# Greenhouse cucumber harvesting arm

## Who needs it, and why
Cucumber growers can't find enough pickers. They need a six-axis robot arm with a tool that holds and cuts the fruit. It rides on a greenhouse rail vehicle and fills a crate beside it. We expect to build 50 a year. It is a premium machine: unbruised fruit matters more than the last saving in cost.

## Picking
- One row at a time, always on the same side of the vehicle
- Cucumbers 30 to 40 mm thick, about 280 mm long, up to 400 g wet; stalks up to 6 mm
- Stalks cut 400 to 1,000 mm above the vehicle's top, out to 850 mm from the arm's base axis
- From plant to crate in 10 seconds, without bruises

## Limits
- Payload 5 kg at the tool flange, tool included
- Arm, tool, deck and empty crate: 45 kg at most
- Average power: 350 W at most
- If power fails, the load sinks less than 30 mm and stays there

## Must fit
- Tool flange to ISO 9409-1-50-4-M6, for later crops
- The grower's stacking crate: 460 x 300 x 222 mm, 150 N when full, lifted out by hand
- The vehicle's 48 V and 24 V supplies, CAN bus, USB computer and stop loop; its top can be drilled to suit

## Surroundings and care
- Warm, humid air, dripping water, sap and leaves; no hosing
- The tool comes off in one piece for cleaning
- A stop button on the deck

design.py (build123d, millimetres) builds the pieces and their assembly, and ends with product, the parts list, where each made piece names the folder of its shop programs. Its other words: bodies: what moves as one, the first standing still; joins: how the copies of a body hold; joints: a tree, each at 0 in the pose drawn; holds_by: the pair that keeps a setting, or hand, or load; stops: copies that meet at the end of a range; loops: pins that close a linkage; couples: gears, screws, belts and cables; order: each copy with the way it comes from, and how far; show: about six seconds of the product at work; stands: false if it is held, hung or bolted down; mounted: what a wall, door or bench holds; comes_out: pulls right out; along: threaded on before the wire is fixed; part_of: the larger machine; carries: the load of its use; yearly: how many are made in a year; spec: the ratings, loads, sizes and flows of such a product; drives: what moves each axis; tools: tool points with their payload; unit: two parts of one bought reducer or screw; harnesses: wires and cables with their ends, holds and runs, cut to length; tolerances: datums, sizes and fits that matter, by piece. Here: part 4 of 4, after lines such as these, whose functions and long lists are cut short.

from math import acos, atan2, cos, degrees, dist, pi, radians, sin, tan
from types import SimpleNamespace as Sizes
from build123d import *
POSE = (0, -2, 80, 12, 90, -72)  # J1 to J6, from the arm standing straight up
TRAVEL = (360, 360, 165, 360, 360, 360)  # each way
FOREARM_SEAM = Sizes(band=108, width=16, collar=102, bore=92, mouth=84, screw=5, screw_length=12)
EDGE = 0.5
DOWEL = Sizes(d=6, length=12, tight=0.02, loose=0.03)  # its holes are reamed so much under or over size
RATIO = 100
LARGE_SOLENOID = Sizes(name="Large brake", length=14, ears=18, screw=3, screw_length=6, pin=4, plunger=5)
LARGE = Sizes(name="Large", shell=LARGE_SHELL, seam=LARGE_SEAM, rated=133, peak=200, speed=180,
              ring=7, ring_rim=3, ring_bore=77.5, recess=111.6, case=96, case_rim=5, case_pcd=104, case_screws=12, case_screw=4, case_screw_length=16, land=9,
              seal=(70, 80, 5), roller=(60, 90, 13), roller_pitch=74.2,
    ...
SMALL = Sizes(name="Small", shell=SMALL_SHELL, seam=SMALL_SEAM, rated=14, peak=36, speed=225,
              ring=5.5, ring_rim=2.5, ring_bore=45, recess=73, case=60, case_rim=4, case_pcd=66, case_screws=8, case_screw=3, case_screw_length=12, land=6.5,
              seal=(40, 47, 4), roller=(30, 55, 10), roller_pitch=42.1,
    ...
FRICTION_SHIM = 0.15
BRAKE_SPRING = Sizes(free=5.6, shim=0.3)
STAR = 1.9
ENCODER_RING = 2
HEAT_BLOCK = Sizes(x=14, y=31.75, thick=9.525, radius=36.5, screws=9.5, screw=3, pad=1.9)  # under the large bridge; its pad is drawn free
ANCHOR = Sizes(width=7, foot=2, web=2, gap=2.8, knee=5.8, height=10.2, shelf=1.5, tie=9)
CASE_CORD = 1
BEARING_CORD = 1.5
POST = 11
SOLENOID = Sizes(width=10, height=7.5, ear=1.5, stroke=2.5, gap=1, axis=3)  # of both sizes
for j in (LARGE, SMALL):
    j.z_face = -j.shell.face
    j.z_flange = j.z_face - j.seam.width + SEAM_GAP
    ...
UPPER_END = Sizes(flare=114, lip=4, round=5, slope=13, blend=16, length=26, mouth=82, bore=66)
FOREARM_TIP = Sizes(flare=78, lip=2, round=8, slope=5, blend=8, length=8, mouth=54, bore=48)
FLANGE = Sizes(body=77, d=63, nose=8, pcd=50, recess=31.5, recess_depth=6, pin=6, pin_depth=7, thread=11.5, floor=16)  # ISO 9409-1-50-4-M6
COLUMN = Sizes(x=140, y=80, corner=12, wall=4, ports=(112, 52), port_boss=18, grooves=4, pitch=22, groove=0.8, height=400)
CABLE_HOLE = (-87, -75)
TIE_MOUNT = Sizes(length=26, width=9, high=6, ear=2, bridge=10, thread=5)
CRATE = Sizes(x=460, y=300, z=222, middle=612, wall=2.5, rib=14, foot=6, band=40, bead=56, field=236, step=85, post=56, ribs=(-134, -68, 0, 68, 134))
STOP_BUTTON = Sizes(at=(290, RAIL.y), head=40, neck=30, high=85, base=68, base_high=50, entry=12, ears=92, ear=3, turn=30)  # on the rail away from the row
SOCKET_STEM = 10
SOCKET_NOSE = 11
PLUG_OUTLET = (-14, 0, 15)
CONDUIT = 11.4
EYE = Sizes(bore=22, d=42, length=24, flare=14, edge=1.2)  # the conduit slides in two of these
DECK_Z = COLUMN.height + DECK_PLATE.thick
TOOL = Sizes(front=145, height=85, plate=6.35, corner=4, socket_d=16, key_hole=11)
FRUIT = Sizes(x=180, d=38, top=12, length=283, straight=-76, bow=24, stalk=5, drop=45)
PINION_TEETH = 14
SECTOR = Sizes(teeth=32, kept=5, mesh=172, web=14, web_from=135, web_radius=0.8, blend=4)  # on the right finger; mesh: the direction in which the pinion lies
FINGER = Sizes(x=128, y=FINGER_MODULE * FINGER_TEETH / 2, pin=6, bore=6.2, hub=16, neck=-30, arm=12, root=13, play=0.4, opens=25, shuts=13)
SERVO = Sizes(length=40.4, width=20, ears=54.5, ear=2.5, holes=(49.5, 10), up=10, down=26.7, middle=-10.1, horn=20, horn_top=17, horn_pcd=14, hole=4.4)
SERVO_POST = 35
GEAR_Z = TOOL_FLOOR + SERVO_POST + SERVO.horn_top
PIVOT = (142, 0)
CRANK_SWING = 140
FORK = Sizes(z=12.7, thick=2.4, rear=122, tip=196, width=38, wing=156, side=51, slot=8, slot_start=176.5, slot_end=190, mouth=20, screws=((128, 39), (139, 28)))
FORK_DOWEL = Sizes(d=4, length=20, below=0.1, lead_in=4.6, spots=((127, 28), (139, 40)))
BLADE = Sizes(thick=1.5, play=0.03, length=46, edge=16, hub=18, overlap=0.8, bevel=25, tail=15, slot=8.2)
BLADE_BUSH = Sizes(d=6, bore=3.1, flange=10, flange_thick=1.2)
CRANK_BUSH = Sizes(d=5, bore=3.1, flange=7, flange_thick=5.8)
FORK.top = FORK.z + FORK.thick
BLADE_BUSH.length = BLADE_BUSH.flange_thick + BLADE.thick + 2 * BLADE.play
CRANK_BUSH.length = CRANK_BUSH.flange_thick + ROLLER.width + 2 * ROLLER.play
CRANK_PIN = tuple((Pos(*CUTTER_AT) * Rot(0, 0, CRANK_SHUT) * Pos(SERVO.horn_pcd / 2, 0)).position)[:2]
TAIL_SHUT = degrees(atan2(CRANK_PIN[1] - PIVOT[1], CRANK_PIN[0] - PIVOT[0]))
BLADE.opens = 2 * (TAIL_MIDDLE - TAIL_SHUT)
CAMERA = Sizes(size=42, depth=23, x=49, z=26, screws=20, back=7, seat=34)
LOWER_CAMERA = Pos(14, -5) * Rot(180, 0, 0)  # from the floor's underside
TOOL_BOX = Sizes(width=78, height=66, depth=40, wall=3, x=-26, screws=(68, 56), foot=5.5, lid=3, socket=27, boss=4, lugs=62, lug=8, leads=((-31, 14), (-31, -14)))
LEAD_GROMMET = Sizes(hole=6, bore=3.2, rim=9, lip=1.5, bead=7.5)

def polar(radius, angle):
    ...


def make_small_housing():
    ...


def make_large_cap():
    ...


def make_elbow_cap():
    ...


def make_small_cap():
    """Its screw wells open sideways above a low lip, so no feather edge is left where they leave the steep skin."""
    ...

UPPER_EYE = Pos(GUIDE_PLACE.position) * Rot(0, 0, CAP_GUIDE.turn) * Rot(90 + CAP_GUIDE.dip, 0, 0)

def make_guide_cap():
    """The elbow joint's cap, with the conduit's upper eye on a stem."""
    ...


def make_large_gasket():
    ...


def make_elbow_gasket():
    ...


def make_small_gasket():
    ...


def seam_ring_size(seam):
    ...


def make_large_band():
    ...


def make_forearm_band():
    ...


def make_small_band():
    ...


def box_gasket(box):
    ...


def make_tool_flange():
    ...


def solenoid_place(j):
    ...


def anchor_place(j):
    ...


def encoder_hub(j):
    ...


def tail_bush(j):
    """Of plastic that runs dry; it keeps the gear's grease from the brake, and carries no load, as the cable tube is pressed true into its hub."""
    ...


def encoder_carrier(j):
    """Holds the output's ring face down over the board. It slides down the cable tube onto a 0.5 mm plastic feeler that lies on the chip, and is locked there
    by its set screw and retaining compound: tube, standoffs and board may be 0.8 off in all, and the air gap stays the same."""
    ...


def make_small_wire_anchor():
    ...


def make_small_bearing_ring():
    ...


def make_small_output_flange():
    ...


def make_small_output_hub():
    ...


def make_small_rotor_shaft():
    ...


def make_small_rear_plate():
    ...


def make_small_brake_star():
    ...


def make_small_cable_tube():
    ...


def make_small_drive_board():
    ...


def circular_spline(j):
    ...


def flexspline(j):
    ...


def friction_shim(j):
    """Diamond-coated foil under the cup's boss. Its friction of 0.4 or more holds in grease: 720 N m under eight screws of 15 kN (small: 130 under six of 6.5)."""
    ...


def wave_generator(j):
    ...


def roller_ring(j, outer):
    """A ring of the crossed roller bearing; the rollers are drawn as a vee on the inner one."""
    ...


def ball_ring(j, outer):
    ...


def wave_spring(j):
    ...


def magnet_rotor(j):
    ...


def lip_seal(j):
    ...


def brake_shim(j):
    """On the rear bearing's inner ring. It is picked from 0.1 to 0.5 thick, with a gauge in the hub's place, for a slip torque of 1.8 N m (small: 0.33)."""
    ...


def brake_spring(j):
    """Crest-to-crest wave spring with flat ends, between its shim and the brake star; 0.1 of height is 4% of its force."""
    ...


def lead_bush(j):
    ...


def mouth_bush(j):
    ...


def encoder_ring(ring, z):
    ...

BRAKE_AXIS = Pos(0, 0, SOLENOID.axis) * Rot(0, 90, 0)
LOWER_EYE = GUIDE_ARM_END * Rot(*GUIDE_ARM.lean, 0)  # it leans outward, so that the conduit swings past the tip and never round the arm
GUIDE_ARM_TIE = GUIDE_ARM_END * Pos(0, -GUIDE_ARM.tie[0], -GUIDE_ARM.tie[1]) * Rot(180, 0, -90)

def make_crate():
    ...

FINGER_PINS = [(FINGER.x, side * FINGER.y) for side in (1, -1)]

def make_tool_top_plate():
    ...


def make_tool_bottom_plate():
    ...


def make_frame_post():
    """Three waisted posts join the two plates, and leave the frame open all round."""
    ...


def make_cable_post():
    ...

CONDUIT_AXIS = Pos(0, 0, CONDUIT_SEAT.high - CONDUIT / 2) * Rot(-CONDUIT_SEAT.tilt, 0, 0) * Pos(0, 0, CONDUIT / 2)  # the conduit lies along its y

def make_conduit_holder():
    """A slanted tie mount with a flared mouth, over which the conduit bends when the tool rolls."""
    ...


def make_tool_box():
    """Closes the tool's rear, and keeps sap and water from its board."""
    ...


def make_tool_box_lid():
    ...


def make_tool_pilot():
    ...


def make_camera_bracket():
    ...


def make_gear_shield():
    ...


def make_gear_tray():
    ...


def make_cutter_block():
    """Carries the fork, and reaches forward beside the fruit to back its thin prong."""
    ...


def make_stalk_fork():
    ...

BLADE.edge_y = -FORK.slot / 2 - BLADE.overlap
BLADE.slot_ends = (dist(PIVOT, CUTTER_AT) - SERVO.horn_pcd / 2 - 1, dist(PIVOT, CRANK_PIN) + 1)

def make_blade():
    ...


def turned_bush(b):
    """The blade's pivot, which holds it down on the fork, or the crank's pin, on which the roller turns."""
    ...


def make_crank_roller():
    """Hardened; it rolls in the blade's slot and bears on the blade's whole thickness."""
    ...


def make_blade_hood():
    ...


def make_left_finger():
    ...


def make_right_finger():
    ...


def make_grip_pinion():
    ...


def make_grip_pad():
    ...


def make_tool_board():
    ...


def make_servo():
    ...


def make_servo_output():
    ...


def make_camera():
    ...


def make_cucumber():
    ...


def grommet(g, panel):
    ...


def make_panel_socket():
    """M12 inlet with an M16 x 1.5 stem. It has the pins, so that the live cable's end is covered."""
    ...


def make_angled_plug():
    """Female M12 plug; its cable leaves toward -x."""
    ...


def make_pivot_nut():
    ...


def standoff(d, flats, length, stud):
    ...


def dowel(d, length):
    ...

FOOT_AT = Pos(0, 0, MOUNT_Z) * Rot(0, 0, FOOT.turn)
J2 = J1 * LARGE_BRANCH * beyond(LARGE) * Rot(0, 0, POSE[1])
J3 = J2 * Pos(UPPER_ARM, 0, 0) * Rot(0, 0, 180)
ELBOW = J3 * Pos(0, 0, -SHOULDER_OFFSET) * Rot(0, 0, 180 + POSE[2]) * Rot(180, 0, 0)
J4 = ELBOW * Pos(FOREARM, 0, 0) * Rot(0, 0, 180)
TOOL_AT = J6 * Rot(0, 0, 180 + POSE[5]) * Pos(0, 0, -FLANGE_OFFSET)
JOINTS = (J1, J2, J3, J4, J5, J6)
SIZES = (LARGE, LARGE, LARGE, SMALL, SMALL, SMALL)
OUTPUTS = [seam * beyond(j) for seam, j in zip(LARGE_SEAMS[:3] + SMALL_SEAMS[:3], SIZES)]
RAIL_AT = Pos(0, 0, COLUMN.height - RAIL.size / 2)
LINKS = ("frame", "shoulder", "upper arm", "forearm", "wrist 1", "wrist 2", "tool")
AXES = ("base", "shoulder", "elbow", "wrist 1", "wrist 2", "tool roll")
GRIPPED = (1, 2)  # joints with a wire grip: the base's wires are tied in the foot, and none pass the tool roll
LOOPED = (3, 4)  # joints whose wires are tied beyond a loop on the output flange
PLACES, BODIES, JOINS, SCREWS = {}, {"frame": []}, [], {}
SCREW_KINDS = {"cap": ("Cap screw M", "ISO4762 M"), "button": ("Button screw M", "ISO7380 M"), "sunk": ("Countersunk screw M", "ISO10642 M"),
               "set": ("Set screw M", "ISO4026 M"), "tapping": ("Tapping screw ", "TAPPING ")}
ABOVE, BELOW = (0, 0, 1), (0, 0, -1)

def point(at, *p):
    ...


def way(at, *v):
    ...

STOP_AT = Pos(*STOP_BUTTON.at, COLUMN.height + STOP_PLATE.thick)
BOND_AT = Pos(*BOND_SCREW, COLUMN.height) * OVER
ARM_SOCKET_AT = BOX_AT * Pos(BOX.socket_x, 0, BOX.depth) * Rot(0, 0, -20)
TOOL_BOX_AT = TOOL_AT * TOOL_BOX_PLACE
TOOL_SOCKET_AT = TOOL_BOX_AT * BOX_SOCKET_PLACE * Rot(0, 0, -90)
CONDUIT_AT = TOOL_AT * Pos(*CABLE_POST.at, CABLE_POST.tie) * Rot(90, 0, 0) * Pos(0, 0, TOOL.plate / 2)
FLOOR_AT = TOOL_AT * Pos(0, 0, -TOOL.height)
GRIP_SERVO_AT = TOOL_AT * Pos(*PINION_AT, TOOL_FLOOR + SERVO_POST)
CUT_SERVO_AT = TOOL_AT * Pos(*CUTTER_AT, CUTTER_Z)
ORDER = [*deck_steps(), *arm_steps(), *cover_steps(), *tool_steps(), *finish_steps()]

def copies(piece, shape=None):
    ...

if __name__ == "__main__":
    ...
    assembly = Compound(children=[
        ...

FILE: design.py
        *copies("Small rotor shaft", make_small_rotor_shaft()),  # Small rotor shaft
        *copies("Small magnet rotor", magnet_rotor(SMALL)),  # Small magnet rotor
        *copies("Small rotor bearing inner ring", ball_ring(SMALL, False)),  # Small rotor bearing inner ring
        *copies("Small rotor bearing outer ring", ball_ring(SMALL, True)),  # Small rotor bearing outer ring
        *copies("Small wave spring", wave_spring(SMALL)),  # Small wave spring
        *copies("Small rear plate", make_small_rear_plate()),  # Small rear plate
        *copies("Small lead bush", lead_bush(SMALL)),  # Small lead bush
        *copies("Small circular spline", circular_spline(SMALL)),  # Small circular spline
        *copies("Small wave generator", wave_generator(SMALL)),  # Small wave generator
        *copies("Small tail bush", tail_bush(SMALL)),  # Small tail bush
        *copies("Small brake shim", brake_shim(SMALL)),  # Small brake shim
        *copies("Small brake spring", brake_spring(SMALL)),  # Small brake spring
        *copies("Small brake star", make_small_brake_star()),  # Small brake star
        *copies("Small encoder hub", encoder_hub(SMALL)),  # Small encoder hub
        *copies("Small output hub", make_small_output_hub()),  # Small output hub
        *copies("Small hub dowel", dowel(*SMALL.dowel)),  # Small hub dowel
        *copies("Small crossed roller inner ring", roller_ring(SMALL, False)),  # Small crossed roller inner ring
        *copies("Small crossed roller outer ring", roller_ring(SMALL, True)),  # Small crossed roller outer ring
        *copies("Small friction shim", friction_shim(SMALL)),  # Small friction shim
        *copies("Small flexspline", flexspline(SMALL)),  # Small flexspline
        *copies("Small cable tube", make_small_cable_tube()),  # Small cable tube
        *copies("Small encoder carrier", encoder_carrier(SMALL)),  # Small encoder carrier
        *copies("Small motor encoder ring", encoder_ring(SMALL.motor_ring, SMALL.z_motor_ring)),  # Small motor encoder ring
        *copies("Small output encoder ring", encoder_ring(SMALL.output_ring, SMALL.z_output_ring)),  # Small output encoder ring
        *copies("Small drive board", make_small_drive_board()),  # Small drive board
        *copies("Small housing", make_small_housing()),  # Small housing
        *copies("Small bearing ring", make_small_bearing_ring()),  # Small bearing ring
        *copies("Small lip seal", lip_seal(SMALL)),  # Small lip seal
        *copies("Small output flange", make_small_output_flange()),  # Small output flange
        *copies("Small mouth bush", mouth_bush(SMALL)),  # Small mouth bush
        *copies("Small wire anchor", make_small_wire_anchor()),  # Small wire anchor
        *copies("Tool flange", make_tool_flange()),  # Tool flange
        *copies("Large band", make_large_band()),  # Large band
        *copies("Elbow band", make_large_band()),  # Elbow band
        *copies("Forearm band", make_forearm_band()),  # Forearm band
        *copies("Small band", make_small_band()),  # Small band
        *copies("Large gasket", make_large_gasket()),  # Large gasket
        *copies("Large cap", make_large_cap()),  # Large cap
        *copies("Guide cap", make_guide_cap()),  # Guide cap
        *copies("Elbow gasket", make_elbow_gasket()),  # Elbow gasket
        *copies("Elbow cap", make_elbow_cap()),  # Elbow cap
        *copies("Small gasket", make_small_gasket()),  # Small gasket
        *copies("Small cap", make_small_cap()),  # Small cap
        *copies("Tool top plate", make_tool_top_plate()),  # Tool top plate
        *copies("Tool pilot", make_tool_pilot()),  # Tool pilot
        *copies("Finger pin", dowel(FINGER.pin, TOOL.height)),  # Finger pin
        *copies("Cable post", make_cable_post()),  # Cable post
        *copies("Conduit holder", make_conduit_holder()),  # Conduit holder
        *copies("Frame post", make_frame_post()),  # Frame post
        *copies("Tool socket", make_panel_socket()),  # Tool socket
        *copies("Servo", make_servo()),  # Servo
        *copies("Servo output", make_servo_output()),  # Servo output
        *copies("Blade bush", turned_bush(BLADE_BUSH)),  # Blade bush
        *copies("Crank bush", turned_bush(CRANK_BUSH)),  # Crank bush
        *copies("Crank roller", make_crank_roller()),  # Crank roller
        *copies("Camera bracket", make_camera_bracket()),  # Camera bracket
        *copies("Camera", make_camera()),  # Camera
        *copies("Left finger", make_left_finger()),  # Left finger
        *copies("Grip pad", make_grip_pad()),  # Grip pad
        *copies("Right finger", make_right_finger()),  # Right finger
        *copies("Tool bottom plate", make_tool_bottom_plate()),  # Tool bottom plate
        *copies("Servo standoff", standoff(4, 7, SERVO_POST, 6)),  # Servo standoff
        *copies("Grip pinion", make_grip_pinion()),  # Grip pinion
        *copies("Tool board", make_tool_board()),  # Tool board
        *copies("Tool box", make_tool_box()),  # Tool box
        *copies("Tool box gasket", box_gasket(TOOL_BOX)),  # Tool box gasket
        *copies("Tool box lid", make_tool_box_lid()),  # Tool box lid
        *copies("Lead grommet", grommet(LEAD_GROMMET, TOOL_BOX.wall)),  # Lead grommet
        *copies("Gear tray", make_gear_tray()),  # Gear tray
        *copies("Gear shield", make_gear_shield()),  # Gear shield
        *copies("Cutter block", make_cutter_block()),  # Cutter block
        *copies("Fork dowel", dowel(FORK_DOWEL.d, FORK_DOWEL.length)),  # Fork dowel
        *copies("Stalk fork", make_stalk_fork()),  # Stalk fork
        *copies("Blade", make_blade()),  # Blade
        *copies("Pivot nut", make_pivot_nut()),  # Pivot nut
        *copies("Blade hood", make_blade_hood()),  # Blade hood
        *copies("Arm plug", make_angled_plug()),  # Arm plug
        *copies("Tool plug", make_angled_plug()),  # Tool plug
        *copies("Crate", make_crate()),  # Crate
        *copies("Cucumber", make_cucumber()),  # Cucumber
        *copies("Button screw M3x10"),  # Button screw M3x10
        *copies("Button screw M3x12"),  # Button screw M3x12
        *copies("Button screw M3x14"),  # Button screw M3x14
        *copies("Button screw M3x4"),  # Button screw M3x4
        *copies("Button screw M3x6"),  # Button screw M3x6
        *copies("Button screw M8x14"),  # Button screw M8x14
        *copies("Button screw M8x25"),  # Button screw M8x25
        *copies("Button screw M8x60"),  # Button screw M8x60
        *copies("Cap screw M2.5x25"),  # Cap screw M2.5x25
        *copies("Cap screw M2.5x35"),  # Cap screw M2.5x35
        *copies("Cap screw M2.5x6"),  # Cap screw M2.5x6
        *copies("Cap screw M2.5x8"),  # Cap screw M2.5x8
        *copies("Cap screw M2x5"),  # Cap screw M2x5
        *copies("Cap screw M3x10"),  # Cap screw M3x10
        *copies("Cap screw M3x12"),  # Cap screw M3x12
        *copies("Cap screw M3x16"),  # Cap screw M3x16
        *copies("Cap screw M3x20"),  # Cap screw M3x20
        *copies("Cap screw M3x6"),  # Cap screw M3x6
        *copies("Cap screw M4x10"),  # Cap screw M4x10
        *copies("Cap screw M4x16"),  # Cap screw M4x16
        *copies("Cap screw M4x20"),  # Cap screw M4x20
        *copies("Cap screw M4x25"),  # Cap screw M4x25
        *copies("Cap screw M4x8"),  # Cap screw M4x8
        *copies("Cap screw M5x30"),  # Cap screw M5x30
        *copies("Cap screw M6x16"),  # Cap screw M6x16
        *copies("Cap screw M6x30"),  # Cap screw M6x30
        *copies("Cap screw M8x30"),  # Cap screw M8x30
        *copies("Cap screw M8x35"),  # Cap screw M8x35
        *copies("Countersunk screw M2.5x8"),  # Countersunk screw M2.5x8
        *copies("Countersunk screw M2x6"),  # Countersunk screw M2x6
        *copies("Countersunk screw M3x12"),  # Countersunk screw M3x12
        *copies("Countersunk screw M3x14"),  # Countersunk screw M3x14
        *copies("Countersunk screw M3x8"),  # Countersunk screw M3x8
        *copies("Countersunk screw M5x12"),  # Countersunk screw M5x12
        *copies("Countersunk screw M8x20"),  # Countersunk screw M8x20
        *copies("Countersunk screw M8x35"),  # Countersunk screw M8x35
        *copies("Set screw M2.5x4"),  # Set screw M2.5x4
        *copies("Tapping screw 2.2x6.5"),  # Tapping screw 2.2x6.5
        *copies("Tapping screw 2.9x13"),  # Tapping screw 2.9x13
    ])


# ================================================================ product
def made(piece, material, finish, **more):
    return {piece: {"folder": piece.lower().replace(" ", "_"), "material": material, "finish": finish, **more}}


def unit(name, material, finish, grams, **more):
    return {"bought": name, "material": material, "finish": finish, "grams": grams, **more}


def thread(male, d, pitch, start, end):
    return {"male": male, "d": d, "pitch": pitch, "from": list(start), "to": list(end)}


ALUMINIUM, CASTING, PROFILE, STEEL = "aluminium 6061-T6", "aluminium A356", "aluminium 6063-T6", "steel C45"
TOUGH_STEEL, BRONZE = "alloy steel 42CrMo4", "phosphor bronze"  # the steel is bought tempered to 30 HRC
WHITE, DARK, BRIGHT = "#e4e2de paint", "#3d3d42 paint", "anodised aluminium"


def joint_pieces(j, gear, gear_grams, motor, motor_grams, roller_grams, ball, light):
    size = lambda sizes: " x ".join(map(str, sizes))
    roller, n = f"crossed roller bearing {size(j.roller)}, split outer ring", j.name
    return {
        **made(f"{n} housing", CASTING, WHITE),
        **made(f"{n} cap", "PA12", DARK),
        **made(f"{n} gasket", "foam", "black rubber"),
        **made(f"{n} band", "rubber EPDM", "black rubber"),
        **made(f"{n} drive case", ALUMINIUM, "aluminium"),
        **made(f"{n} motor case", ALUMINIUM, "aluminium"),
        **made(f"{n} bearing clamp", STEEL, "blackened steel"),
        **made(f"{n} wire anchor", "PA12", "black plastic"),
        **made(f"{n} bearing ring", "aluminium 7075-T6", BRIGHT),
        **made(f"{n} output flange", STEEL, "nickel steel"),
        **made(f"{n} output hub", TOUGH_STEEL, "blackened steel"),
        **made(f"{n} rotor shaft", TOUGH_STEEL, "bright steel"),
        **made(f"{n} encoder hub", TOUGH_STEEL, "bright steel"),
        **made(f"{n} encoder carrier", ALUMINIUM, "aluminium"),
        **made(f"{n} tail bush", "phenolic laminate", "#6b4a2b plastic"),
        **made(f"{n} rear plate", ALUMINIUM, "aluminium"),
        **made(f"{n} brake star", BRONZE, "bronze"),
        **made(f"{n} cable tube", "stainless steel 304", "stainless steel"),
        **made(f"{n} drive board", "FR4", "green plastic"),
        f"{n} circular spline": unit(gear, "ductile iron", "grey steel", gear_grams[0]),
        f"{n} flexspline": unit(gear, "alloy steel", "bright steel", gear_grams[1]),
        f"{n} wave generator": unit(gear, "bearing steel", "bright steel", gear_grams[2]),
        f"{n} stator": unit(motor, "electrical steel and copper", "copper", motor_grams[0]),
        f"{n} magnet rotor": unit(motor, "steel and NdFeB", "nickel steel", motor_grams[1]),
        f"{n} crossed roller outer ring": unit(roller, "bearing steel", "bright steel", roller_grams[0]),
        f"{n} crossed roller inner ring": unit(roller, "bearing steel", "bright steel", roller_grams[1]),
        f"{n} rotor bearing outer ring": {"bought": ball},  # 2RS, greased for life: its seals keep the gear's grease from the motor and the dry brake
        f"{n} rotor bearing inner ring": {"bought": ball},
        f"{n} wave spring": unit(f"bearing preload wave spring washer {j.ball[1]}, free height 1.5, {j.preload} N", "spring steel", "blackened steel", light, flexible=True),
        f"{n} lip seal": unit(f"rotary shaft seal {size(j.seal)}, nbr", "rubber NBR", "black rubber", 6 * light),
        f"{n} brake spring": unit(f"crest-to-crest wave spring with shim ends for a {j.ball[0]} mm shaft, free height {BRAKE_SPRING.free}, {j.clutch} N at {j.z_star - j.z_spring:.1f}",
                                  "spring steel", "blackened steel", 3 * light),
        f"{n} brake shim": unit(f"narrow shim ring for a {j.ball[0]} mm shaft, {BRAKE_SPRING.shim} thick, from a set of 0.1 to 0.5", "spring steel", "bright steel", 0.3 * light),
        f"{n} friction shim": unit(f"diamond-coated friction shim for a {j.cup_boss} mm cup boss, {j.hub_screws} holes, {FRICTION_SHIM} thick", "spring steel", "nickel steel", 0.8 if j is LARGE else 0.3),
        f"{n} seam ring": {"bought": "ORING {}x{}".format(*seam_ring_size(j.seam))},
        f"{n} case O-ring": {"bought": f"ORING {j.case - 2 * CASE_CORD}x{CASE_CORD}"},
        f"{n} bearing O-ring": {"bought": f"ORING {j.roller[1]}x{BEARING_CORD}"},
        f"{n} hub dowel": unit(f"hardened dowel pin ISO 8734, {size(j.dowel)}", "hardened steel", "bright steel", 3.5 if j is LARGE else 0.4),
        **{f"{n} {piece} bush": unit(f"flanged plain bush {size(bush[:3])}, flange {bush[3]}, plastic", "acetal (POM)", "#d8cf9a plastic", grams * light)
           for piece, bush, grams in (("lead", j.lead_bush, 0.3), ("mouth", j.mouth_bush, 1.2))},
        **{f"{n} {piece} encoder ring": unit(f"axial nonius encoder ring {size((ring.bore, ring.d, ENCODER_RING))}, {ring.pairs} and {ring.pairs - 1} pole pairs, for {ring.chip}",
                                             "steel and magnetic elastomer", "black plastic", round((ring.d ** 2 - ring.bore ** 2) / 110))
           for piece, ring in (("motor", j.motor_ring), ("output", j.output_ring))}}


SOLENOID_UNIT = "brake pin solenoid 12 V, 2 W, spring-applied, stroke 2.5"
LARGE_SOLENOID_UNIT = f"{SOLENOID_UNIT}, {LARGE_SOLENOID.pin} mm pin"
SERVO_UNIT = "hobby servo standard 65 g, digital, waterproof IP67, 270 deg, 7.4 V, 3.2 N m, with disc horn"
M12_SOCKET = [thread(True, TOOL.socket_d, 1.5, (0, 0, 0), (0, 0, -SOCKET_STEM)), thread(True, 12, 1, (0, 0, 3), (0, 0, SOCKET_NOSE))]
M12_PLUG = [thread(False, 12, 1, (0, 0, 4), (0, 0, SOCKET_NOSE))]
PIECES = {
    **joint_pieces(LARGE, "strain wave reducer, high-torque cup set 25, hollow wave generator, 100 to 1, 87 N m at 2000 rpm, 140 mean, 204 peak, 369 momentary", (210, 84, 126),
                   "frameless torque motor 85 x 18, stack cut to order, bore 51, 1.9 N m, 48 V", (397, 155), (173, 127), "BEARING 6805", 1),
    **joint_pieces(SMALL, "strain wave reducer, high-torque cup set 14, hollow wave generator, 100 to 1, 10 N m at 2000 rpm, 14 mean, 36 peak, 70 momentary", (45, 18, 27),
                   "frameless torque motor 50 x 8, bore 26, 0.25 N m, 48 V", (83, 32), (71, 49), "BEARING 6802", 0.4),
    **made("Heat block", ALUMINIUM, "aluminium"),
    **made("Foot", CASTING, WHITE),
    **made("Junction box", "PA12", "black plastic"),
    **made("Box gasket", "foam", "black rubber"),
    **made("Tie mount", "PA12", "black plastic"),
    **made("Guide arm", "PA12", "black plastic"),
    **made("Guide cap", "PA12", DARK),
    **made("Elbow housing", CASTING, WHITE),
    **made("Elbow cap", "PA12", DARK),
    **made("Elbow gasket", "foam", "black rubber"),
    **made("Elbow band", "rubber EPDM", "#a9a29a rubber", folder="large_band"),
    **made("Forearm band", "rubber EPDM", "black rubber"),
    **made("Upper arm tube", ALUMINIUM, DARK),
    **made("Upper arm end", ALUMINIUM, DARK),
    **made("Forearm tube", ALUMINIUM, DARK),
    **made("Forearm root", ALUMINIUM, DARK),
    **made("Forearm tip", ALUMINIUM, DARK),
    **made("Tool flange", ALUMINIUM, BRIGHT),
    **made("Column", PROFILE, BRIGHT),
    **made("Deck rail", PROFILE, BRIGHT),
    **made("Cross rail", PROFILE, BRIGHT),
    **made("Deck plate", ALUMINIUM, BRIGHT),
    **made("Adapter plate", ALUMINIUM, BRIGHT),
    **made("Stop plate", ALUMINIUM, BRIGHT),
    **made("Crate holder", "aluminium 5052-H32", "#62665f paint"),
    **made("Tool top plate", ALUMINIUM, "#6a625c anodised aluminium"),
    **made("Tool bottom plate", ALUMINIUM, "#6a625c anodised aluminium"),
    **made("Cable post", ALUMINIUM, "#6a625c anodised aluminium"),
    **made("Frame post", ALUMINIUM, "#6a625c anodised aluminium"),
    **made("Tool pilot", ALUMINIUM, "aluminium"),
    **made("Conduit holder", "PA12", "black plastic"),
    **made("Camera bracket", "PA12", "black plastic"),
    **made("Gear shield", "PA12", "black plastic"),
    **made("Gear tray", "PA12", "black plastic"),
    **made("Tool box", "PA12", "#1c1c1e paint"),
    **made("Tool box lid", "PA12", "#1c1c1e paint"),
    **made("Tool box gasket", "foam", "black rubber"),
    **made("Crank bush", BRONZE, "bronze"),
    **made("Crank roller", "stainless steel 420", "stainless steel"),
    **made("Cutter block", ALUMINIUM, "#2f2a66 anodised aluminium"),
    **made("Blade hood", "PA12", "black plastic"),
    **made("Blade bush", BRONZE, "bronze"),
    **made("Blade", "stainless steel 420", "blackened steel"),
    **made("Stalk fork", "stainless steel 420", "blackened steel"),
    **made("Left finger", "PA12", "#9a9892 plastic"),
    **made("Right finger", "PA12", "#9a9892 plastic"),
    **made("Grip pinion", "PA12", "black plastic"),
    **made("Grip pad", "foam", "black rubber"),
    **made("Tool board", "FR4", "green plastic"),
    "Large wire grip": unit(f"slit rubber cable bush for a {LARGE.mouth_bush[0]} mm hole, bore {LARGE.bundle}", "rubber EPDM", "black rubber", 2),
    "Hub circlip": unit("external circlip DIN 471, 24 x 1.2", "spring steel", "blackened steel", 1.8, flexible=True),
    "Thermal pad": unit(f"thermal gap pad {HEAT_BLOCK.x} x {HEAT_BLOCK.y} x {HEAT_BLOCK.pad}, 3 W/m K, insulating, self-adhesive", "silicone", "#8fa3b8 rubber", 2.4),
    "Large brake solenoid": unit(LARGE_SOLENOID_UNIT, "steel and copper", "zinc steel", 7),
    "Large brake pin": unit(LARGE_SOLENOID_UNIT, "hardened steel", "bright steel", 1.4),
    "Brake solenoid": unit(SOLENOID_UNIT, "steel and copper", "zinc steel", 6),
    "Brake pin": unit(SOLENOID_UNIT, "hardened steel", "bright steel", 1),
    "Servo": unit(SERVO_UNIT, "aluminium and plastic", "black plastic", 62),
    "Servo output": unit(SERVO_UNIT, "aluminium", "#2f2a66 anodised aluminium", 5,
                         threads=[thread(False, 3, 0.5, (*p, SERVO.horn_top), (*p, SERVO.horn_top - 4.8)) for p in (polar(SERVO.horn_pcd / 2, a) for a in range(0, 360, 90))]),
    "Camera": unit("colour and depth camera 42 x 42 x 23, USB socket with lock screws, 5 V 1.6 W", "aluminium and glass", "black plastic", 60,
                   threads=[thread(False, 3, 0.5, (0, y, 0), (6, y, 0)) for y in (-CAMERA.screws / 2, CAMERA.screws / 2)]),
    "Board standoff": unit(f"male-female hexagon standoff M2.5 x {POST} + 4", "brass", "brass", 1.2,
                           threads=[thread(True, 2.5, 0.45, (0, 0, 0), (0, 0, -4)), thread(False, 2.5, 0.45, (0, 0, POST), (0, 0, POST - 6))]),
    "Servo standoff": unit(f"male-female hexagon standoff M4 x {SERVO_POST} + 6", "brass", "nickel steel", 10,
                           threads=[thread(True, 4, 0.7, (0, 0, 0), (0, 0, -6)), thread(False, 4, 0.7, (0, 0, SERVO_POST), (0, 0, SERVO_POST - 9.6))]),
    "Slot nut": unit("T-slot nut for profile, slot 8, M8, steel", "steel", "zinc steel", 12.6, threads=[thread(False, 8, 1.25, (0, 0, 1.2), (0, 0, -6.4))]),
    "Lock washer": unit("wedge-locking washer pair M8, 8.7 x 13.5 x 2.5", "steel", "zinc steel", 1.5),
    "Wide washer": unit("large plain washer ISO 7093 M8, 8.4 x 24 x 2", "steel", "zinc steel", 6.2),
    "Pivot nut": {"bought": "ISO10511 M3"},
    "Forearm seam ring": {"bought": "ORING {}x{}".format(*seam_ring_size(FOREARM_SEAM))},
    "Dowel": {"bought": f"ISO2338 {DOWEL.d}x{DOWEL.length}"},
    "Fork dowel": {"bought": f"ISO2338 {FORK_DOWEL.d}x{FORK_DOWEL.length}"},
    "Finger pin": {"bought": f"ISO2338 {FINGER.pin}x{TOOL.height}"},
    "Grommet": unit("rubber cable bush for a 20 mm hole, bore 15", "rubber EPDM", "black rubber", 3),
    "Lead grommet": unit("rubber sealing grommet for a 6 mm hole, bore 3.2", "rubber EPDM", "black rubber", 0.2),
    "Vent plug": unit("push-in vent plug with PTFE membrane, for a 4 mm hole", "rubber EPDM", "black rubber", 0.2),
    "Stop button": unit("emergency stop button in a sealed surface box 68 x 68 with outer lugs, IP65, 40 mm palm head, 2 NC, 24 V, screw terminals, sealed cable entry", "PC", "#d8202c plastic", 170),
    "Arm socket": unit("circular connector M12 power, male, 4 pins, panel, sealed, 63 V, 16 A", "brass", "nickel steel", 16, threads=M12_SOCKET),
    "Socket nut": unit("panel nut M16 x 1.5", "brass", "nickel steel", 3, threads=[thread(False, TOOL.socket_d, 1.5, (0, 0, 0), (0, 0, 3))]),
    "Arm plug": unit("circular cable plug M12 power, female, 4 poles, angled, 63 V, 16 A", "PA6", "#b01c34 plastic", 22, threads=M12_PLUG),
    "Tool socket": unit("circular connector M12, A-coded, male, 4 pins, panel, sealed, 60 V, 4 A", "brass", "nickel steel", 16, threads=M12_SOCKET),
    "Tool plug": unit("angled cable plug M12, A-coded, female, 4 crimped poles, screened, with cable gland, 60 V, 4 A", "PA6", "black plastic", 22, threads=M12_PLUG),
    "Crate": unit(f"stacking crate {CRATE.x} x {CRATE.y} x {CRATE.z}", "PP", "#f47a10 plastic", 1400),
    "Cucumber": unit("cucumber", "fruit", "#56702e plastic", 290, prop=True)}


def of_joint(n, piece):
    return f"{SIZES[n].name} {piece}-{n % 3 + 1}"


def of_brake(n, piece):
    return f"{SIZES[n].solenoid.name} {piece}-{n % 3 + 1}"


def hinge(name, on, moves, at, axis=ABOVE, **more):
    return {"name": name, "type": "hinge", "on": on, "moves": moves, "at": point(at, 0, 0, 0), "axis": way(at, *axis), **more}


HOMES = ("shoulder", "upper arm", "upper arm", "forearm", "wrist 1", "wrist 2")  # the link that carries each drive
SENSES = (ABOVE, ABOVE, ABOVE, BELOW, ABOVE, ABOVE)
# Before an axis runs its whole travel, others take the tool out of its way: squared, it passes wrist 1; held out sideways, it passes forearm and shoulder;
# and the base swings the arm off the crate.
SIDEWAYS = {"wrist 2": -POSE[4]}
SWUNG_CLEAR = {"base": 45, "wrist 1": -POSE[3], **SIDEWAYS}
FIRST = {"shoulder": {**SWUNG_CLEAR, "elbow": -40}, "elbow": SWUNG_CLEAR, "wrist 1": SIDEWAYS, "wrist 2": {"tool roll": -90 - POSE[5]}}
GRIP_SHUT, GRIP_OPEN = (angle * SECTOR.teeth / PINION_TEETH for angle in (-FINGER.shuts, FINGER.opens))
BLADE_MIDDLE = FORK.top + BLADE.thick / 2

# ---------------------------------------------------------------- wiring
# The vehicle holds the battery, its fuses, the braking resistor, the computer and the safety relay; its cables end open at the column's foot.
# 48 V, 6 A (16 A peak), behind a slow 8 A fuse: supply cable, arm plug, then from drive board to drive board through the joints' cable tubes, twisted with CAN.
#   The wrists' thinner wires and 6 A plugs hang on J5 of the elbow's board, behind its 6 A fuse; the three wrists draw 4.5 A at rated torque and speed.
#   Each drive board has a surge diode, and makes 12 V (gates, brake), 5 V (the two encoder chips) and 3.3 V (controller).
#   Motor: three leads to J3, 12.5 A, and 19 A for a second (wrist: 2.7 and 7), on a bridge of 100 V switches. Brake solenoid: two leads to J4.
# 24 V, 1 A (2.5 A with both servos stalled), and CAN: tool cable in a conduit outside the arm, tool plug, J1 of the tool board.
#   The tool board has a slow 3 A fuse, a 7.4 V, 4 A converter for each servo (1.1 A rated, 3.5 A stalled), and a third for its controller. Grip servo: J2. Cutter servo: J3.
# USB, 5 V, 0.4 A: one unbroken screened cable from the computer to each camera, in the same conduit.
# Stop button: two opening contacts in the loop of the safety relay. It cuts the tool's 24 V at once, and the arm's 48 V when the drives have run down.
#   This one stands on the deck rail away from the row; the vehicle's own palm buttons and bumpers must lie in the same loop.
#   The braking resistor stays on the arm's side of relay and fuse. Above 56 V a drive shorts its motor's windings, and holds its brake pin back until the rotor is slow.
#   On a reset or a loss of power the pin drops and all six switches open, so motor and brake never load the gear together.
BUS = (("+48V", "red"), ("GND", "black"), ("CANH", "yellow"), ("CANL", "green"))
TOOL_CORES = (("+24V", "red", 1), ("GND", "black", 1), ("CANH", "yellow", 0.05), ("CANL", "green", 0.05))
USB_CABLE, SERVO_CABLE = 2.8, 3.4
WRIST_LOOP = Sizes(lengths=(195, 200), way=((4, 30, 10), (15, 60, 12), (21, 100, 11), (21, 150, 9), (20, 195, 8)))  # lengths at wrists 1 and 2; way: radius, angle, and height over the output flange


def end(copy, by, at, p, out, **more):
    return {"on": copy, "by": by, "at": point(at, *p), "out": way(at, *out), **more}


def board_socket(n, ref, **more):
    return {"board": of_joint(n, "drive board"), "ref": ref, "fitted_in_place": True, "keyed": "label", **more}


def lead(name, after, ends, via, cover=None, **wires):
    run = ["a", *via, "b"]
    return {"name": name, "after": after, "ends": dict(zip("ab", ends)), "runs": [{"via": run, "cover": cover} if cover else run], **wires}


def tube_way(n):
    """From the anchor of joint n down its cable tube."""
    j = SIZES[n]
    return [point(JOINTS[n], 0, 0, z) for z in (j.z_board, j.z_gear)]


def anchor_way(n, side):
    """From a socket beside the anchor of joint n, in a half turn to its tie."""
    j = SIZES[n]
    return [point(JOINTS[n] * anchor_place(j), side * 7.5, -1 if j is LARGE else -4, ANCHOR.height)]


def branch_way(n):
    """From the board of joint n past its drive into the branch."""
    j = SIZES[n]
    return [point(JOINTS[n], j.case / 2 + 7, 0, j.z_top + 3), point(JOINTS[n], j.case / 2 + 9, 0, 7)]


def joint_holds(n, far=None):
    """The bus is held on both sides of joint n, and twists between them along the cable tube."""
    j, anchor = SIZES[n], JOINTS[n] * anchor_place(SIZES[n])
    grip = far or {"by": f"{j.name} wire grip-{GRIPPED.index(n) + 1}", "at": point(JOINTS[n], 0, 0, j.z_flange + j.dish + 2), "along": way(JOINTS[n], *BELOW)}
    return {"anchor": {"tie": of_joint(n, "wire anchor"), "at": point(anchor, 0, ANCHOR.tie, ANCHOR.height + j.bundle / 2 + 0.3), "along": way(anchor, 0, 1, 0)}, "far": grip}


def bedded(copy, n, x, z, along, **more):
    """A bead of silicone in the branch of joint n takes the weight of a link's wires off their plug."""
    return {"by": "glue", "on": copy, "at": point(JOINTS[n], x, 0, z), "along": way(JOINTS[n], *along), **more}


def bedded_in_end(copy, n, end, link):
    j = SIZES[n]
    return bedded(copy, n, j.shell.branch + j.seam.width + end.length, (j.bundle - end.bore) / 2 + 0.4, (-1, 0, 0), after=link)


def bus(n, after, ends, via, sizes, amps, cover="twisted", plus="+48V", **holds):
    return lead(f"Bus {n}", after, ends, via, cover, **holds,
                wires=[[net if k else plus, f"a.{k + 1}", f"b.{k + 1}", f"{sizes[k // 2]} {colour}", amps if k < 2 else 0.05] for k, (net, colour) in enumerate(BUS)])


def wrist_bus(n, amps):
    """Through a wrist the fine-stranded wires lie loose in a slippery braid, laid in straight at the middle of the travel.
    Beyond the cable tube they make half a slack turn, which takes its share of the twist, and only then are tied to the output flange."""
    j, beyond_at, far = SMALL, JOINTS[n + 1], tie(5 + LOOPED.index(n), SMALL.bundle, -1)
    loop = [point(OUTPUTS[n], *polar(radius, angle), j.z_flange - height) for radius, angle, height in ((0, 0, 0), *WRIST_LOOP.way)]
    return {**bus(n + 2, f"@{AXES[n]} joint", (board_socket(n, "J1"), board_socket(n + 1, "J2")), [], LIGHT, amps, holds=joint_holds(n, far)),
            "runs": [{"via": ["a", 35, *anchor_way(n, -1), "anchor"], "cover": "twisted"},
                     {"via": ["anchor", WRIST_LOOP.lengths[LOOPED.index(n)], *tube_way(n), *loop, "far"], "cover": "braid"},
                     {"via": ["far", 88, point(beyond_at, 34, 28, 6), point(beyond_at, 28, 23, 18), point(beyond_at, 39, 6, 21), "b"], "cover": "twisted"}]}


def motor_lead(n):
    """Motor and brake leads stay between rear plate and board, so the wired drive passes the housing's bore."""
    j = SIZES[n]
    at, (size, amps, length) = JOINTS[n] * Rot(0, 0, j.lead_angle), ("AWG16 PTFE", 12.5, 20) if j is LARGE else ("AWG24 PTFE", 2.7, 22)
    stator = end(of_joint(n, "stator"), "lead", at, (j.lead_radius, 0, j.z_plate - EDGE), ABOVE, row=way(at, 1, 0, 0), pitch=j.lead_bush[0] / 3)
    return lead(f"Motor lead {n + 1}", of_joint(n, "drive board"), (stator, board_socket(n, "J3")), [length],
                wires=[[f"PH{phase}", f"a.{k + 1}", f"b.{k + 1}", f"{size} {colour}", amps] for k, (phase, colour) in enumerate(zip("ABC", ("blue", "brown", "white")))])


def brake_lead(n):
    at = JOINTS[n] * solenoid_place(SIZES[n])
    coil = end(of_brake(n, "solenoid"), "lead", at, (2, -SOLENOID.width / 2, 6), (0, -1, 0), row=way(at, 1, 0, 0), pitch=1.2)
    return lead(f"Brake lead {n + 1}", of_joint(n, "drive board"), (coil, board_socket(n, "J4")), [25 if SIZES[n] is LARGE else 17],
                wires=[["+12V", "a.1", "b.1", "AWG26 PTFE red", 0.17], ["BRAKE", "a.2", "b.2", "AWG26 PTFE blue", 0.17]])


def cable(kind, d, cores):
    return [{"kind": kind, "d": d, "from": "a", "to": "b", "cores": [[net, str(k), str(k), colour, amps] for k, (net, colour, amps) in enumerate(cores, 1)]}]


def servo_lead(name, signal, servo, ref, k, via):
    seal = {"by": f"Lead grommet-{k + 1}", "at": point(TOOL_BOX_AT, *TOOL_BOX.leads[k], TOOL_BOX.wall / 2), "along": way(TOOL_BOX_AT, *ABOVE)}
    x, y = TOOL_BOX.leads[k]
    return lead(name, "@tool floor", (servo, {"board": "Tool board-1", "ref": ref, "fitted_in_place": True, "keyed": "label"}), [*via, "seal", 66, point(TOOL_BOX_AT, x + 12, y, 37)], holds={"seal": seal},
                cables=cable("3x0.34 cable", SERVO_CABLE, (("GND", "brown", 1.1), (f"+7V4_{signal}", "red", 1.1), (signal, "orange", 0.01))))


def vehicle(x, y, z=10, out=ABOVE):
    return {"by": "open", "at": [x, y, z], "out": list(out)}


def socket_tail(copy, at, count, radius):
    return end(copy, "lead", at, (0, 0, -SOCKET_STEM), BELOW, pins={str(k + 1): point(at, *polar(radius, 360 * k / count), -SOCKET_STEM) for k in range(count)})


def tie(k, d, side=1):
    at = PLACES["Tie mount"][k - 1]
    return {"tie": f"Tie mount-{k}", "at": point(at, 0, 0, TIE_MOUNT.high + d / 2), "along": way(at, 0, side, 0)}


def camera_socket(k, at, **more):
    return end(f"Camera-{k}", "micro USB", at, (CAMERA.x + 10, CAMERA.size / 2, CAMERA.z), (0, 1, 0), row=way(at, *ABOVE), **more)


def grommet_way(dx):
    return [[CABLE_HOLE[0] + dx, CABLE_HOLE[1], z] for z in (COLUMN.height - 20, DECK_Z)]


def eye_way(at):
    return [point(at, 0, 0, z) for z in (-EYE.length / 2, EYE.length / 2)]


def over_holder(y):
    return {"at": point(CONDUIT_AT * CONDUIT_AXIS, 0, y, 0), "along": way(CONDUIT_AT * CONDUIT_AXIS, 0, 1, 0)}


def on_tool(*points):
    return [point(TOOL_AT, *p) for p in points]


HEAVY, MIDDLE, LIGHT = ("AWG18 silicone", "AWG22 silicone"), ("AWG20 silicone", "AWG22 silicone"), ("AWG20 PTFE flex", "AWG26 PTFE flex")
SUPPLE = ("0.75 mm2 PTFE flex", "AWG22 PTFE flex")  # loose in a braid, they take the shoulder's whole turn each way in its short cable tube
SLACK_LOOP = [[-151, 291, 340], [-102, 334, 250], [-107, 338, 130], [-181, 297, 65], [-253, 257, 120], [-269, 234, 225], [-254, 237, 320]]
RISER = [[-250, 283, 490], [-234, 290, 620], [-218, 288, 760], [-200, 278, 925], [-176, 261, 1028], [-138, 246, 1086]]
TOOL_LOOP = [[14, 220, 1056], [108, 200, 968], [182, 175, 914], [250, 150, 878], [318, 128, 861], [374, 112, 864], [416, 100, 886], [433, 96, 928]]
HARNESSES = [
    *map(motor_lead, range(6)),
    *map(brake_lead, range(6)),
    # Each stretch of the bus is made fast at its inner end first, and fed through the next joint as that is offered up.
    bus(1, "@junction box", (board_socket(0, "J1", after="@base joint"), socket_tail("Arm socket-1", ARM_SOCKET_AT, 4, 3)), [30, *anchor_way(0, -1), "anchor", 265, *tube_way(0), point(FOOT_AT, 0, 0, 40), "far", 70], HEAVY, 6,
        holds=joint_holds(0, tie(4, 5, -1))),
    bus(2, "@base joint", (board_socket(1, "J1", after="@shoulder joint"), board_socket(0, "J2")), [30, *anchor_way(1, -1), "anchor", 172, *tube_way(1), "far", 63, *branch_way(0)[::-1]], SUPPLE, 6, "braid", holds=joint_holds(1)),
    bus(3, "@shoulder joint", (board_socket(1, "J2"), board_socket(2, "J2")), [53, point(J2, 56, 0, 33), "low", 295, point(J2, 80, 0, -22), "high", 130, point(J3, 72, 20, -15), point(J3, 70, 10, 25)], HEAVY, 6,
        holds={"low": bedded("Large motor case-2", 1, (LARGE.case + LARGE.bundle) / 2 + 0.4, 0, BELOW), "high": bedded_in_end("Upper arm end-2", 2, UPPER_END, "@upper arm link")}),
    bus(4, "@elbow joint", (board_socket(2, "J5"), board_socket(3, "J2")),
        [26, *anchor_way(2, 1), "anchor", 160, *tube_way(2), "far", 390, point(ELBOW, 15, 0, -15), point(ELBOW, 90, 0, 0), "tip", 96, point(J4, 41, 15, -12), point(J4, 38, 12, 12)], MIDDLE, 4.5, plus="WRISTS>+48V",
        holds={**joint_holds(2), "tip": bedded_in_end("Forearm tip-1", 3, FOREARM_TIP, "@forearm link")}),
    wrist_bus(3, 3),
    wrist_bus(4, 1.5),

    lead("Tool inlet", "Socket nut-2", (socket_tail("Tool socket-1", TOOL_SOCKET_AT, 4, 2.5), {"board": "Tool board-1", "ref": "J1"}), [20], "twisted",
         wires=[[net, f"a.{k}", f"b.{k}", f"AWG24 {colour}", amps] for k, (net, colour, amps) in enumerate(TOOL_CORES, 1)]),
    servo_lead("Cutter servo lead", "CUT", end("Servo-1", "lead", CUT_SERVO_AT, (SERVO.middle - SERVO.length / 2, 0, 3 - SERVO.down), (-1, 0, 0)), "J3", 0, [100]),
    servo_lead("Grip servo lead", "GRIP", end("Servo-2", "lead", GRIP_SERVO_AT, (-25, SERVO.width / 2, -12), (0, 1, 0)), "J2", 1, [110, *on_tool((30, 30, -55))]),
    lead("Supply cable", "Arm plug-1", (vehicle(-40, -55), end("Arm socket-1", "M12 power 4", ARM_SOCKET_AT, PLUG_OUTLET, (-1, 0, 0), drawn="Arm plug-1", fitted_in_place=True)), [135, "tie", 420, *grommet_way(-2.5)], holds={"tie": tie(2, 8)},
         cables=cable("2x1.5 + 2x0.34 PUR cable", 8, [(net, f"{colour} {1.5 if k < 2 else 0.34} mm2", 6 if k < 2 else 0.05) for k, (net, colour) in enumerate(BUS)])),
    lead("Stop cable", "Arm plug-1", (vehicle(90, 50), end("Stop button-1", "screw", STOP_AT * Rot(0, 0, 180), (STOP_BUTTON.base / 2, 0, STOP_BUTTON.entry), (1, 0, 0), fitted_in_place=True)),
         [510, [165.5, 69, 374], [165.5, 69, 410], [174, 89, 432], "tie", 44], holds={"tie": tie(1, 4, -1)},
         cables=cable("4x0.14 cable", 4, [(net, colour, 0.05) for net, colour in (("STOP1", "brown"), ("STOP1_BACK", "white"), ("STOP2", "blue"), ("STOP2_BACK", "black"))])),
    lead("Bonding lead", "Arm plug-1", (end("Deck plate-1", "ring M4", BOND_AT, (0, 0, 0), (1, 0, 0), row=list(BELOW)), vehicle(8, -60)), [410, [-8, -70, 360], [2, -70, 280]],
         wires=[["FRAME", "a.1", "b.1", "6 mm2 black"]]),
    {"name": "Tool cable", "after": "Tool plug-1",  # tied only at the column, the guide arm and the tool: the conduit slides in its two eyes, so every axis draws on the loop of slack under the deck
     "ends": {"a": vehicle(-85, 0),
              "b": end("Tool socket-1", "M12 4", TOOL_SOCKET_AT, PLUG_OUTLET, (-1, 0, 0), drawn="Tool plug-1", fitted_in_place=True),
              "upper": camera_socket(1, TOOL_AT), "lower": camera_socket(2, FLOOR_AT * LOWER_CAMERA, exit=way(TOOL_AT, -1, 0, 0))},
     "holds": {"column": tie(3, CONDUIT), "guide": {"tie": "Guide arm-1", "at": point(RAIL_AT * GUIDE_ARM_TIE, 0, 0, CONDUIT / 2), "along": way(GUIDE_ARM_TIE, 0, 1, 0)},
               "post": {"tie": "Conduit holder-1", **over_holder(0)}, "fork": over_holder(12),
               "left": tie(7, USB_CABLE, -1), "right": tie(8, USB_CABLE)},
     "runs": [{"via": ["a", 131, "column", 400, [-145, 50, 260], [-235, 160, 340], "guide", 2290, *SLACK_LOOP, *eye_way(RAIL_AT * LOWER_EYE), *RISER, *eye_way(J3 * UPPER_EYE), *TOOL_LOOP, "post", 12, "fork"],
               "cover": "conduit 8"},
              ["fork", 110, *on_tool((-3, -40, -15), (-26, -48, 4)), "b"],
              ["fork", 102, *on_tool((12, -37, -22), (31, -20, -26)), "left", 125, *on_tool((34, 45, -23), (46, 75, 0)), "upper"],
              ["fork", 66, *on_tool((12, -36, -17)), "right", 145, *on_tool((62, -44, -24), (50, -58, -54), (38, -55, -88)), "lower"]],
     "cables": [*cable("2x2x0.2 screened twisted-pair robot cable", 4.2, TOOL_CORES),
                *[{"kind": "black USB robot cable", "d": USB_CABLE, "from": "a", "to": camera, "amps": 0.4} for camera in ("upper", "lower")]]}]

# To the row, cut the stalk, draw back, swing over the crate, lower the fruit and let it go.
SHOW = [
    {"move": {"base": -70, "shoulder": 14, "elbow": -24, "wrist 1": 10, "tool roll": 52, "cut": CRANK_SWING}, "seconds": 1.4},
    {"move": {"cut": 0}, "seconds": 0.4},
    {"move": {"shoulder": -10, "elbow": 16, "wrist 1": -6, "wrist 2": 15}, "seconds": 0.9},
    {"move": {"base": -13, "shoulder": 0, "elbow": 4, "wrist 1": -4, "wrist 2": 0, "tool roll": 85}, "seconds": 1.3},
    {"move": {"shoulder": 4, "elbow": 39, "wrist 1": -43}, "seconds": 1.1},
    {"move": {"grip": GRIP_OPEN}, "seconds": 0.5},
    {"move": {"fruit": FRUIT.drop}, "seconds": 0.4}]


product = {
    "name": "Cucumber harvesting robot arm",
    "yearly": 50,
    "part_of": "greenhouse rail vehicle",
    "stands": False,
    "mounted": ["Column-1"],
    "pieces": {**PIECES, **{name: {"bought": f"{SCREW_KINDS[kind][1]}{d}x{length}", "finish": "zinc steel"} for name, (kind, d, length) in SCREWS.items()}},
    "bodies": BODIES,
    "joins": JOINS,
    "joints": [
        *[hinge(AXES[n], LINKS[n], LINKS[n + 1], JOINTS[n], SENSES[n], range=[-TRAVEL[n] - POSE[n], TRAVEL[n] - POSE[n]], after=FIRST.get(AXES[n], {})) for n in range(6)],  # each axis's working limits; the controller keeps out of the poses among them that deck, crate, tool and outer cable forbid
        *[hinge(f"{axis} rotor", HOMES[n], f"{axis} rotor", JOINTS[n], SENSES[n]) for n, axis in enumerate(AXES)],
        *[hinge(f"{axis} slip", f"{axis} rotor", f"{axis} star", JOINTS[n] * Pos(0, 0, SIZES[n].z_star + STAR / 2), holds_by=[of_joint(n, "brake spring"), of_joint(n, "brake star")]) for n, axis in enumerate(AXES)],
        *[{**hinge(f"{axis} brake", HOMES[n], f"{axis} brake pin", JOINTS[n] * solenoid_place(SIZES[n]) * BRAKE_AXIS, BELOW), "type": "slide", "range": [0, SOLENOID.stroke],
           "holds_by": [of_brake(n, "solenoid"), of_brake(n, "pin")]} for n, axis in enumerate(AXES)],
        hinge("grip", "tool", "pinion", GRIP_SERVO_AT, range=[GRIP_SHUT, GRIP_OPEN]),
        hinge("left finger", "tool", "left finger", TOOL_AT * Pos(*FINGER_PINS[0], GEAR_Z), range=[-FINGER.shuts, FINGER.opens]),
        hinge("right finger", "tool", "right finger", TOOL_AT * Pos(*FINGER_PINS[1], GEAR_Z), range=[-FINGER.opens, FINGER.shuts]),
        hinge("cut", "tool", "crank", CUT_SERVO_AT, BELOW, range=[0, CRANK_SWING]),
        hinge("blade", "tool", "blade", TOOL_AT * Pos(*PIVOT, BLADE_MIDDLE), range=[0, BLADE.opens]),
        {**hinge("fruit", "tool", "fruit", TOOL_AT * Pos(FRUIT.x, 0, 0), BELOW), "type": "slide", "range": [0, FRUIT.drop], "comes_out": True,
         "holds_by": ["Grip pad-1", "Cucumber-1"]}],  # the fruit has no guide: it falls when the pads let go
    "stops": [{"joint": f"{axis} brake", "at": at, "between": [of_brake(n, "pin"), of_brake(n, "solenoid")]} for n, axis in enumerate(AXES) for at in (0, SOLENOID.stroke)],
    "loops": [{"type": "slot", "between": ["blade", "crank"], "at": point(TOOL_AT, *CRANK_PIN, BLADE_MIDDLE), "axis": way(TOOL_AT, *ABOVE), "along": way(TOOL_AT, *polar(1, TAIL_SHUT), 0)}],
    "couples": [
        *[{"follows": f"{axis} rotor", "drive": axis, "ratio": RATIO if n < 2 else -RATIO, "between": [of_joint(n, "wave generator"), of_joint(n, "flexspline")], "unit": True} for n, axis in enumerate(AXES)],
        {"follows": "right finger", "drive": "grip", "ratio": -PINION_TEETH / SECTOR.teeth, "between": ["Right finger-1", "Grip pinion-1"]},
        {"follows": "left finger", "drive": "right finger", "ratio": -1, "between": ["Left finger-1", "Right finger-1"]}],
    "drives": [
        *[{"joint": AXES[n], "by": [of_joint(n, "stator"), of_joint(n, "magnet rotor")], "rated": j.rated, "peak": j.peak, "speed": j.speed, "brake": True} for n, j in enumerate(SIZES)],
        {"joint": "cut", "by": ["Servo-1", "Servo output-1"], "rated": 1, "peak": 3.2, "speed": 300},
        {"joint": "grip", "by": ["Servo-2", "Servo output-2"], "rated": 1, "peak": 3.2, "speed": 300}],
    "tools": [{"on": "Tool flange-1", "at": point(TOOL_AT, 0, 0, 0), "payload_kg": 5}],
    "carries": [{"on": ["Crate-1"], "newtons": 150}],
    "spec": {"grams": 40000,  # 22 kg of arm, and an estimate for tool, deck, column and crate
             "volts": 48, "watts": 350, "mates": [["Tool flange-1", f"PCD {FLANGE.pcd}"]],
             "work": [{"drive": "cut", "by": "motor", "out": "blade", "travel": 14, "newtons": 60 * (FRUIT.x - PIVOT[0]), "rated": 1000},  # an estimated 60 N part a 6 mm stalk
                      {"drive": "grip", "by": "motor", "out": "right finger", "travel": FINGER.opens, "newtons": 2 * 16 * (FRUIT.x - FINGER.x), "rated": 1000}]},  # 16 N a finger hold three times a wet 400 g fruit, at a friction of 0.4
    "tolerances": {"together": [["Tool top plate", piece] for piece in ("Tool bottom plate", "Cutter block", "Stalk fork")]},  # their pin holes are reamed in one clamping, and they stay a set
    "harnesses": HARNESSES,
    "order": ORDER,
    "show": SHOW}
